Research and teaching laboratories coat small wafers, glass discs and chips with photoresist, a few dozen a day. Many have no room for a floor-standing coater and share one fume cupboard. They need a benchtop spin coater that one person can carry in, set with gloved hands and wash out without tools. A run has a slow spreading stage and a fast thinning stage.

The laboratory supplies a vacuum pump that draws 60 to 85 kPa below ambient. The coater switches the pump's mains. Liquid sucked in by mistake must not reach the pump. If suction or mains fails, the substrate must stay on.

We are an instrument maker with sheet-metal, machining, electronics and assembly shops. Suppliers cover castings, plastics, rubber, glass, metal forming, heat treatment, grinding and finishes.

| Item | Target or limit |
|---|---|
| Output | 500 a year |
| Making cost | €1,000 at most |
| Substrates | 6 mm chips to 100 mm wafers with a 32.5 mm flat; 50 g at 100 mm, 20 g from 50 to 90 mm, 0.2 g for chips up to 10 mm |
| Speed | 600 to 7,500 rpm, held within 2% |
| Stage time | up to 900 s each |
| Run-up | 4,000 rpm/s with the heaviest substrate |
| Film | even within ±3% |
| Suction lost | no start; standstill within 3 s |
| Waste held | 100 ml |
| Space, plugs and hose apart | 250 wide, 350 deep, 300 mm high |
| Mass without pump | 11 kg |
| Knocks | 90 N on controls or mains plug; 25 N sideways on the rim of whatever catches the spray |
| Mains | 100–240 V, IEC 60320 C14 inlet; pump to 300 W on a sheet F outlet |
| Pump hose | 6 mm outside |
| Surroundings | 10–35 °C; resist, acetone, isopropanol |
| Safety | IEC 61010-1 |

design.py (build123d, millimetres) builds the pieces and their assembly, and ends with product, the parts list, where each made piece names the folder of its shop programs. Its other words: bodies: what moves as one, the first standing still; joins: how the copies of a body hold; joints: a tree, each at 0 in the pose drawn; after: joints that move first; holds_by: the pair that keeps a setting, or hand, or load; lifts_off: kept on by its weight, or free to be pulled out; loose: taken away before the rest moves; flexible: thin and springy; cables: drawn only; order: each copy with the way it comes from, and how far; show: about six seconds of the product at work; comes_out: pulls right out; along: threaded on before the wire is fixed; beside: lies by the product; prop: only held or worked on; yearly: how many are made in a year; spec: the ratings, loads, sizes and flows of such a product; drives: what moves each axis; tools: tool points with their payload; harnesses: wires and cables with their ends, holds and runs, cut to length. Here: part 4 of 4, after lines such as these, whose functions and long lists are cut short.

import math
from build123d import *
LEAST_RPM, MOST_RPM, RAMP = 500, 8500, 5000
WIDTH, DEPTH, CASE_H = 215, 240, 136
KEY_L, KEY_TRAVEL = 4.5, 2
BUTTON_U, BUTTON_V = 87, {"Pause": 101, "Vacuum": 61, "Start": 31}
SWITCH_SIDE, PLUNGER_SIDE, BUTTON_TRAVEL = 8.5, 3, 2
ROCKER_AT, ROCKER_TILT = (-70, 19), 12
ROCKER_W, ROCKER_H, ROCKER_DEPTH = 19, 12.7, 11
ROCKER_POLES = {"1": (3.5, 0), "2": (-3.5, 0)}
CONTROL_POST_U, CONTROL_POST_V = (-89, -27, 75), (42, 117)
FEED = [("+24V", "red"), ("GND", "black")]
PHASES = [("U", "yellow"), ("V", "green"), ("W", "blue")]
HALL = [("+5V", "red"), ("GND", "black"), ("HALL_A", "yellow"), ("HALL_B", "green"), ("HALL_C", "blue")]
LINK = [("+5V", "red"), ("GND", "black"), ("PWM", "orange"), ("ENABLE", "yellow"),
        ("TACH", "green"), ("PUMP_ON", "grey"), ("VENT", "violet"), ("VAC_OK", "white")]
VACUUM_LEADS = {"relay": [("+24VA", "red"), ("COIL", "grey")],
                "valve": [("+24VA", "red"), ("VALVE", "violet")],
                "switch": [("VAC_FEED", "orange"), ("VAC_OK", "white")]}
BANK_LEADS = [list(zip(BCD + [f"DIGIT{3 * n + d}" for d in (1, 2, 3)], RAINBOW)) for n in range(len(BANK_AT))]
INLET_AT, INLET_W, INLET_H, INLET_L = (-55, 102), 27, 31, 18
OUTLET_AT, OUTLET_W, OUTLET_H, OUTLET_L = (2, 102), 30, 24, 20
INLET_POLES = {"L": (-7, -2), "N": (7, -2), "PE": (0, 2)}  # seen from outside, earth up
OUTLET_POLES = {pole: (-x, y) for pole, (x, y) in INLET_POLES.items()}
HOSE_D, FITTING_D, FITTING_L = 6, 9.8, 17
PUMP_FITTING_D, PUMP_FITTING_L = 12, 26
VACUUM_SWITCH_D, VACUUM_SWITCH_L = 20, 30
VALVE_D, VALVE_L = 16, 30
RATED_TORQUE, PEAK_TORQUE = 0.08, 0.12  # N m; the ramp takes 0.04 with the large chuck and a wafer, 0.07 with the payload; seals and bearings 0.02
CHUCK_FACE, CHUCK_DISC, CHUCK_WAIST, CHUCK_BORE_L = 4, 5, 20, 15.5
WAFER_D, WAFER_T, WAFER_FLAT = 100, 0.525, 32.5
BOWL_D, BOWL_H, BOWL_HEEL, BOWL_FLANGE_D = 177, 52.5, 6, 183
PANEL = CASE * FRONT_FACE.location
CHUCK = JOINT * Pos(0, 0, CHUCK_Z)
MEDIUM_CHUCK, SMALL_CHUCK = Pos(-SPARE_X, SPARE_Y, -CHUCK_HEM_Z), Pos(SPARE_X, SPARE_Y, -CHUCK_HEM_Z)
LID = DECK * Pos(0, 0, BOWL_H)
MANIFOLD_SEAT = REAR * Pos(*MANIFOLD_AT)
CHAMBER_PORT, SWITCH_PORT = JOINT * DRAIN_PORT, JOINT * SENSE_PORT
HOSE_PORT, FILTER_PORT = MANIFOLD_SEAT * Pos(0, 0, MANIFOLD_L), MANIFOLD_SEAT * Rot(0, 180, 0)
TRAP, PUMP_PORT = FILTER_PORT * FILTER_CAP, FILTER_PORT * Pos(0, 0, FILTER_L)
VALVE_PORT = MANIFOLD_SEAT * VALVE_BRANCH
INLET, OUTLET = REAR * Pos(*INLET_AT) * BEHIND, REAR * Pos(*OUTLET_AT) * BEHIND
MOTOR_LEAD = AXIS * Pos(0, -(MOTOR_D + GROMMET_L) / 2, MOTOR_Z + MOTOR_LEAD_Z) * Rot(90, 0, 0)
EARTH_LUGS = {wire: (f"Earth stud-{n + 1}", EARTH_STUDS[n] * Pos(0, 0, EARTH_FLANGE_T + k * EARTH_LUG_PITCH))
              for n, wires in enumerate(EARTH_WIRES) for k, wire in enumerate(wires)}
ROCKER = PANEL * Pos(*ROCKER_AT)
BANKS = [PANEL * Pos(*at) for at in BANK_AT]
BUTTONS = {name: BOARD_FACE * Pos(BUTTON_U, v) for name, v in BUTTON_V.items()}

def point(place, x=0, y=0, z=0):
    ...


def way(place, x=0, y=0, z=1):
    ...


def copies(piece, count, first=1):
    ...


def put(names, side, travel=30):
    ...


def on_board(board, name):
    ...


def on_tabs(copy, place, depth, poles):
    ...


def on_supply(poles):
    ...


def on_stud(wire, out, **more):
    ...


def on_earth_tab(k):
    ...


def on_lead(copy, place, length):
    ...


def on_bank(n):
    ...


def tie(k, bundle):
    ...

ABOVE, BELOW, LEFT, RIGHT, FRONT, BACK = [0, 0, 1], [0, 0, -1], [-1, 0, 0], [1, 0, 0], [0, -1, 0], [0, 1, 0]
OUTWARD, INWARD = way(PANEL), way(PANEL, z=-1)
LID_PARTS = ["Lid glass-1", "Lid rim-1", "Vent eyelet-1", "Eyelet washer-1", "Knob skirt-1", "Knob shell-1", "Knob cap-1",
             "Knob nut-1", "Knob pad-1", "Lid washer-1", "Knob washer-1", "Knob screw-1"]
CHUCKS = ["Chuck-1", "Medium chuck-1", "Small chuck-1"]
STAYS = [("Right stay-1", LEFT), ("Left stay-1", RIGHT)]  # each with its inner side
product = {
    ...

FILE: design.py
    # Supplies and loads:
    #   100-240 V from the fused inlet (T5 A), through the rocker in the live core ("Mains", 0.75 mm2):
    #     power supply 1.2 A; pump outlet 3.2 A, by the relay board: the vacuum button starts and stops the coater's own pump.
    #     Earth: from the inlet to the chassis, and from its two studs by a lug and a wire each to supply, outlet, front panel and cover ("Cover earth");
    #     drive unit, manifold and bowl collar are screwed onto bare patches of chassis and cover.
    #   24 V 4.5 A from the power supply to the driver board and its 5 A fuse ("Supply"):
    #     motor 3.9 A from the three-phase bridge, limited to 5.7 A, Hall sensors 5 V 15 mA to its inputs ("Motor");
    #     the brake chopper takes 1.8 A back from the motor; a 115 C thermal fuse on its resistor cuts off chopper and 5 V converter;
    #     relay coil 17 mA and vent valve 85 mA from a 0.5 A branch fuse and low-side switches, vacuum switch to an input ("Vacuum control").
    #   5 V 0.15 A from the driver board's converter to the control board ("Link"): readouts, lamps, buttons, and
    #     the pushwheels ("Pushwheels"). On pause, stop or weak suction the controller brakes, in 2 s at most; 5 s after the vacuum switch
    #     has opened a gate shuts the bridge. Without power the rotor coasts 6 s, while check valve and catch bowl keep the suction.
    "harnesses": [
        {"name": "Vacuum hose", "after": "Base screw-1",
         "ends": {"chamber": {"on": "Chamber fitting-1", "by": "fitting", "at": point(CHAMBER_PORT, z=FITTING_L), "out": RIGHT},
                  "manifold": {"on": "Manifold fitting-1", "by": "fitting", "at": point(HOSE_PORT, z=FITTING_L), "out": FRONT}},
         "runs": [["chamber", 79, "manifold"]],
         "cables": [{"kind": "PE hose 6x4", "d": HOSE_D, "from": "chamber", "to": "manifold"}]},
        {"name": "Mains", "after": "Panel screw-1",
         "ends": {"inlet": on_tabs("Mains inlet-1", INLET, INLET_L, INLET_POLES),
                  "outlet": on_tabs("Pump outlet-1", OUTLET, OUTLET_L, OUTLET_POLES),
                  "rocker": on_tabs("Power switch case-1", ROCKER, ROCKER_DEPTH, ROCKER_POLES),
                  "supply": on_supply({"L": 3, "N": 2, "PE": 1}),
                  "relay": on_board("Relay", "mains"),
                  "inlet lug": on_stud("inlet", [0.5, 0, -0.87]), "supply lug": on_stud("supply", [0.87, 0, -0.5], after="Earth nut-1"),
                  "outlet lug": on_stud("outlet", BELOW), "panel lug": on_stud("panel", [-0.5, 0, -0.87], after="Earth nut-4"),
                  "panel": on_earth_tab(1)},
         "holds": {"fork": {"at": [-58, 182, 110], "along": BACK}, "rear": tie(1, 7), "front": tie(2, 7)},
         "runs": [["inlet", 24, "fork", 20, "rear", 72, "front", 70, [-66, 62, 100], "supply"], ["outlet", 75, "fork"], ["relay", 80, "fork"],
                  ["inlet lug", 75, [-70, 216, 108], "fork"], ["supply lug", 65, [-66, 206, 112], "fork"],
                  ["outlet lug", 80, [-52, 212, 72], "fork"], ["panel lug", 70, [-62, 212, 76], "fork"],
                  ["front", 125, [-60, 62, 60], "rocker"], ["front", 130, [-50, 62, 60], "panel"]],
         "wires": [["L", "inlet.L", "rocker.1", "0.75 mm2 brown", 4.4], ["L1", "rocker.2", "supply.L", "0.75 mm2 black", 4.4],
                   ["L1", "supply.L", "relay.1", "0.75 mm2 black", 3.2], ["PUMP", "relay.3", "outlet.L", "0.75 mm2 brown", 3.2],
                   ["N", "inlet.N", "supply.N", "0.75 mm2 blue", 1.2], ["N", "inlet.N", "outlet.N", "0.75 mm2 blue", 3.2],
                   *[["PE", f"{end} lug.1", f"{end}.PE", "0.75 mm2 green-yellow"] for end in ("inlet", "supply", "outlet")],
                   ["PE", "panel lug.1", "panel.1", "0.75 mm2 green-yellow"]]},
        {"name": "Cover earth", "after": "Earth nut-2",
         "ends": {"earth": on_stud("cover", RIGHT), "cover": on_earth_tab(2)},
         "holds": {"top": tie(8, 2.5)},
         "runs": [["earth", 65, [-78, 205, 130], "top", 125, "cover"]],
         "wires": [["PE", "earth.1", "cover.1", "0.75 mm2 green-yellow"]]},
        {"name": "Supply", "after": "Tie mount-3",
         "ends": {"supply": on_supply({"GND": -1, "+24V": -2}), "driver": on_board("Driver", "supply")},
         "holds": {"left": tie(3, 4), "right": tie(4, 4)},
         "runs": [["supply", 78, "left", 49, "right", 100, [86, 82, 48], "driver"]],
         "wires": [[net, f"supply.{net}", f"driver.{k}", f"AWG18 {colour}", 4.2] for k, (net, colour) in enumerate(FEED, 1)]},
        {"name": "Motor", "after": "Tie mount-3",
         "ends": {"motor": on_lead("Motor case-1", MOTOR_LEAD, 0), "phases": on_board("Driver", "motor"), "hall": on_board("Driver", "hall")},
         "holds": {"base": tie(5, 5.5), "fork": {"at": [90, 100, 38], "along": BACK}},
         "runs": [["motor", 46, "base", 76, "fork", 32, "phases"], ["fork", 60, "hall"]],
         "wires": [*[[net, f"motor.{k}", f"phases.{k}", f"AWG20 {colour}", 3.2] for k, (net, colour) in enumerate(PHASES, 1)],
                   *[[net, f"motor.{k + 3}", f"hall.{k}", f"AWG26 {colour}", 0.02] for k, (net, colour) in enumerate(HALL, 1)]]},
        {"name": "Vacuum control", "after": "Tie mount-7",
         "ends": {"driver": on_board("Driver", "vacuum"), "relay": on_board("Relay", "coil"),
                  "valve": on_lead("Vent valve-1", VALVE_PORT, VALVE_L), "switch": on_lead("Vacuum switch-1", SWITCH_PORT, VACUUM_SWITCH_L)},
         "holds": {"wall": tie(6, 3.5), "plate": tie(7, 2.5)},
         "runs": [["driver", 100, [76, 172, 102], [60, 190, 104], [62, 220, 96], "wall", 65, [26, 205, 88], "relay"], ["wall", 90, [30, 220, 104], [24, 208, 134], "valve"],
                  ["driver", 80, [76, 162, 102], [48, 150, 108], "plate", 95, [34, 92, 118], [10, 82, 128], "switch"]],
         "wires": [[net, f"driver.{2 * pair + k}", f"{end}.{k}", f"AWG26 {colour}", amps]
                   for pair, (end, amps) in enumerate(zip(VACUUM_LEADS, (0.02, 0.09, 0.01))) for k, (net, colour) in enumerate(VACUUM_LEADS[end], 1)]},
        {"name": "Link", "after": "Panel screw-1",
         "ends": {"control": on_board("Control", "link"), "driver": on_board("Driver", "link")},
         "runs": [["control", 90, [82, 95, 92], "driver"]],
         "wires": [[net, f"control.{k}", f"driver.{k}", f"AWG26 {colour}", 0.15] for k, (net, colour) in enumerate(LINK, 1)]},
        *[{"name": f"Pushwheels {n}", "after": "Control board screw-1",
           "ends": {"bank": on_bank(n), "control": {**on_board("Control", f"bank {n}"), "keyed": "numbered label"}},
           "runs": [["bank", 55, "control"]],
           "wires": [[net, f"bank.{k}", f"control.{k}", f"AWG28 {colour}", 0.005] for k, (net, colour) in enumerate(leads, 1)]}
          for n, leads in enumerate(BANK_LEADS, 1)],
    ],
    # Studs, tabs, posts and clinch nuts go onto chassis, cover and panel before these are coated
    "order": [
        {"put": ["Chassis-1"]},
        put(copies("Earth stud", 2), FRONT),
        put(copies("Foot nut", 4), ABOVE, 10),
        put(copies("Flange nut", 2), LEFT),
        put(copies("Flange nut", 2, 3), RIGHT),
        put(copies("Frame nut", 2), INWARD, 5),
        put([*copies("Rear nut", 4), *copies("Lip nut", 3)], FRONT, 10),
        put(copies("Relay standoff", 4), BACK),
        *[step for k, (stay, inner) in enumerate(STAYS, 1) for step in (
            {"group": f"stay {k}", "steps": [{"put": [stay]}, put(copies("Stay nut", 2, 2 * k - 1), inner, 10), put(f"Tab nut-{k}", INWARD, 10)]},
            put(f"@stay {k}", BACK))],
        put(copies("Stay screw", 2), RIGHT),
        put(copies("Stay screw", 2, 3), LEFT),
        put(copies("Foot", 4), BELOW),
        put(copies("Foot sleeve", 4), BELOW),
        put(copies("Foot washer", 4), BELOW),
        put(copies("Foot screw", 4), BELOW),
        put("Tie mount-6", FRONT),
        put(["Mains inlet-1", "Pump outlet-1"], BACK, 40),
        put(copies("Rear screw", 4), BACK),
        put("Relay board-1", FRONT),
        put(copies("Relay board screw", 4), FRONT),
        {"group": "manifold", "steps": [
            {"put": ["Manifold-1"]},
            put("Manifold fitting-1", FRONT),
            put("Vent valve-1", way(VALVE_PORT))]},
        put("@manifold", FRONT),
        put(copies("Manifold screw", 2), BACK),
        {"group": "drive", "steps": [
            {"put": ["Motor plate-1"]},
            put("Motor adapter-1", BELOW),
            put("Damping pad-1", BELOW),
            put(copies("Motor washer", 4), BELOW),
            {"group": "motor", "steps": [
                {"put": ["Motor case-1", "Motor shaft-1"]},
                put("Coupling-1", ABOVE),
                put("Set screw-1", LEFT),
                put("Set screw-2", FRONT)]},
            put("@motor", BELOW, 50),
            put(copies("Motor screw", 4), ABOVE),
            {"group": "rotary joint", "steps": [
                {"put": ["Vacuum chamber-1"]},
                put("Spindle seal-1", BELOW, 40),
                put("Spindle seal-2", ABOVE),
                {"group": "shaft", "steps": [{"put": ["Spindle-1"]}, put(["Upper bearing inner-1", "Upper bearing outer-1"], BELOW, 60)]},
                put("@shaft", ABOVE, 60),
                put("Bearing retainer-1", ABOVE, 50),
                put(copies("Retainer screw", 3), ABOVE),
                put("Wave washer-1", BELOW),
                put(["Lower bearing inner-1", "Lower bearing outer-1"], BELOW),
                put("Circlip-1", BELOW),
                put("Chamber fitting-1", RIGHT)]},
            put("@rotary joint", ABOVE),
            put(copies("Chamber screw", 4), ABOVE, 60),
            put("Set screw-3", LEFT),
            put("Set screw-4", FRONT),
            put("Vacuum switch-1", FRONT),
            put("Deck gasket-1", ABOVE, 50),
            put("Chuck seal-1", ABOVE),
            {"group": "stand", "steps": [{"put": ["Base plate-1"]}, put(copies("Motor support", 2), ABOVE), put(copies("Support screw", 4), BELOW)]},
            put("@stand", BELOW, 70),
            put(copies("Plate screw", 4), ABOVE),
            put(copies("Driver standoff", 4), RIGHT),
            put("Driver board-1", RIGHT),
            put(copies("Driver board screw", 4), RIGHT)]},
        put("@drive", ABOVE, 150),
        put(copies("Base screw", 4), BELOW),
        put("Power supply-1", ABOVE, 150),
        put(copies("Supply screw", 3), BELOW),
        put(copies("Tie mount", 2), RIGHT, 8),
        put([*copies("Tie mount", 3, 3), *copies("Tie mount", 2, 7)], ABOVE, 10),
        {"group": "panel", "steps": [
            {"put": ["Front panel-1"]},
            put([*copies("Panel standoff", 6), "Earth tab-1"], INWARD),
            put([*copies("Readout window", 2), *copies("Lamp window", 4)], INWARD),
            *[put([f"Pushwheel case-{k + 1}", *copies("Pushwheel key", 6, 6 * k + 1), *copies("Number wheel", 3, 3 * k + 1)], OUTWARD, 40) for k in range(len(BANKS))],
            put(["Power switch case-1", "Power rocker-1"], OUTWARD),
            {"group": "controller", "steps": [
                {"put": ["Control board-1"]},
                put([*copies("Display", 2), *copies("Run lamp", 3), "Vacuum lamp-1"], OUTWARD),
                *[put([f"{name} button case-1", f"{name} button-1"], OUTWARD) for name in BUTTONS]]},
            put("@controller", INWARD, 45),
            put(copies("Control board screw", 6), INWARD)]},
        put("@panel", OUTWARD, 50),
        put(copies("Panel screw", 4), OUTWARD),
        *[put(f"Earth {piece}-{k}", FRONT, 15) for k in range(1, len(EARTH_LUGS) + 1) for piece in ("washer", "nut")],
        {"group": "hood", "steps": [
            {"put": ["Cover-1"]},
            put("Earth tab-2", BELOW),
            put("Bowl collar-1", ABOVE),
            put(copies("Collar screw", 3), BELOW),
            put("Rating label-1", RIGHT, 10),
            put("Round label-1", ABOVE, 10)]},
        put("@hood", ABOVE, 180),
        put(copies("Cover screw", 2), RIGHT),
        put(copies("Cover screw", 2, 3), LEFT),
        put(copies("Cover screw", 3, 5), BACK),
        put(["Line filter-1", "Catch bowl-1"], BACK),
        put("Pump fitting-1", BACK),
        put("Slinger-1", ABOVE),
        put("Bowl-1", ABOVE, 45),
        put("Bowl nut-1", ABOVE, 40),
        {"group": "chuck", "steps": [{"put": ["Chuck-1"]}, put("Drive pin-1", FRONT, 60)]},
        put("@chuck", ABOVE, 50),
        put("Wafer-1", ABOVE),
        put(LID_PARTS, ABOVE),
        {"group": "medium chuck", "steps": [{"put": ["Medium chuck-1"]}, put("Drive pin-2", FRONT)]},
        put("@medium chuck", BACK),
        {"group": "small chuck", "steps": [{"put": ["Small chuck-1"]}, put("Drive pin-3", FRONT), put("Chip cap-1", ABOVE)]},
        put("@small chuck", BACK),
        put("Large chip cap-1", BACK),
    ],

    "show": [  # the vacuum button's first press, with the chuck bare, is left out
        {"move": {"lid": 110, "wafer": 50, "power": 2 * ROCKER_TILT, "pause": BUTTON_TRAVEL}, "seconds": 0.9},
        {"move": {"key 13": KEY_TRAVEL, "digit 7": 36}, "seconds": 0.4},
        {"move": {"key 13": 0, "wafer": 0}, "seconds": 0.7},
        {"move": {"vacuum": BUTTON_TRAVEL}, "seconds": 0.2},
        {"move": {"start": BUTTON_TRAVEL}, "seconds": 0.2},
        {"move": {"start": 0, "spin": 540}, "seconds": 1.5, "steady": True},
        {"move": {"lid": 0, "spin": 810}, "seconds": 0.7, "steady": True},
        {"move": {"spin": 2340}, "seconds": 1.2, "steady": True},
        {"move": {"spin": 2520}, "seconds": 0.5},
        {"move": {"vacuum": 0}, "seconds": 0.2},
    ],
    "spec": {
        "grams": 9000,
        "size": [WIDTH, None, 258],
        "volts": 110, "watts": 100, "rpm": MOST_RPM, "wafer": WAFER_D, "mbar": 160, "range_c": [0, 40],
        "mates": [["Chuck-1", "wafer chuck 100", point(CHUCK, z=CHUCK_FACE), ABOVE],
                  ["Medium chuck-1", "wafer chuck 50.8", point(MEDIUM_CHUCK, z=CHUCK_FACE), ABOVE],
                  ["Manifold-1", "G1/8", point(MANIFOLD_SEAT), BACK],
                  ["Mains inlet-1", "IEC 60320 C14"],
                  ["Pump outlet-1", "IEC 60320 sheet F"]],
        "loads": [{"joint": "spin", "newton_metres": PEAK_TORQUE},
                  {"on": "Front panel-1", "newtons": 100, "way": INWARD, "at": point(PANEL, BUTTON_U, max(CONTROL_POST_V))},  # a hand leans on it
                  {"on": "Mains inlet-1", "newtons": 100, "way": FRONT, "at": point(INLET)},  # a plug is pushed in
                  {"on": "Bowl-1", "newtons": 30, "way": BACK, "at": point(LID, y=-BOWL_D / 2)},  # a hand knocks its rim
                  {"on": "Chuck-1", "newtons": 150, "way": BELOW, "at": point(CHUCK, z=CHUCK_FACE)},  # a hand pushes it home
                  {"on": "Chuck-1", "newtons": 25, "way": RIGHT, "at": point(CHUCK, z=CHUCK_FACE)}],  # the payload 0.5 off centre at full speed
        "vacuum": ["Chuck-1", "Spindle-1", "Vacuum chamber-1", "Manifold-1"],
        "wetted": ["Bowl-1", "Bowl collar-1", "Bowl nut-1", "Slinger-1", *CHUCKS, "Chip cap-1", "Large chip cap-1", "Lid glass-1", "Lid rim-1",
                   "Spindle-1", "Chuck seal-1", *copies("Spindle seal", 2), "Vacuum chamber-1", "Chamber fitting-1",
                   "Manifold fitting-1", "Manifold-1", "Line filter-1", "Catch bowl-1"],
        "meets": ["photoresist", "acetone", "isopropanol"],
        "flows": [{"of": "air", "bar": -0.85, "in": point(CHUCK, z=CHUCK_FACE / 2), "out": point(PUMP_PORT, z=PUMP_FITTING_L - 1), "bore": 2}],
    },
}
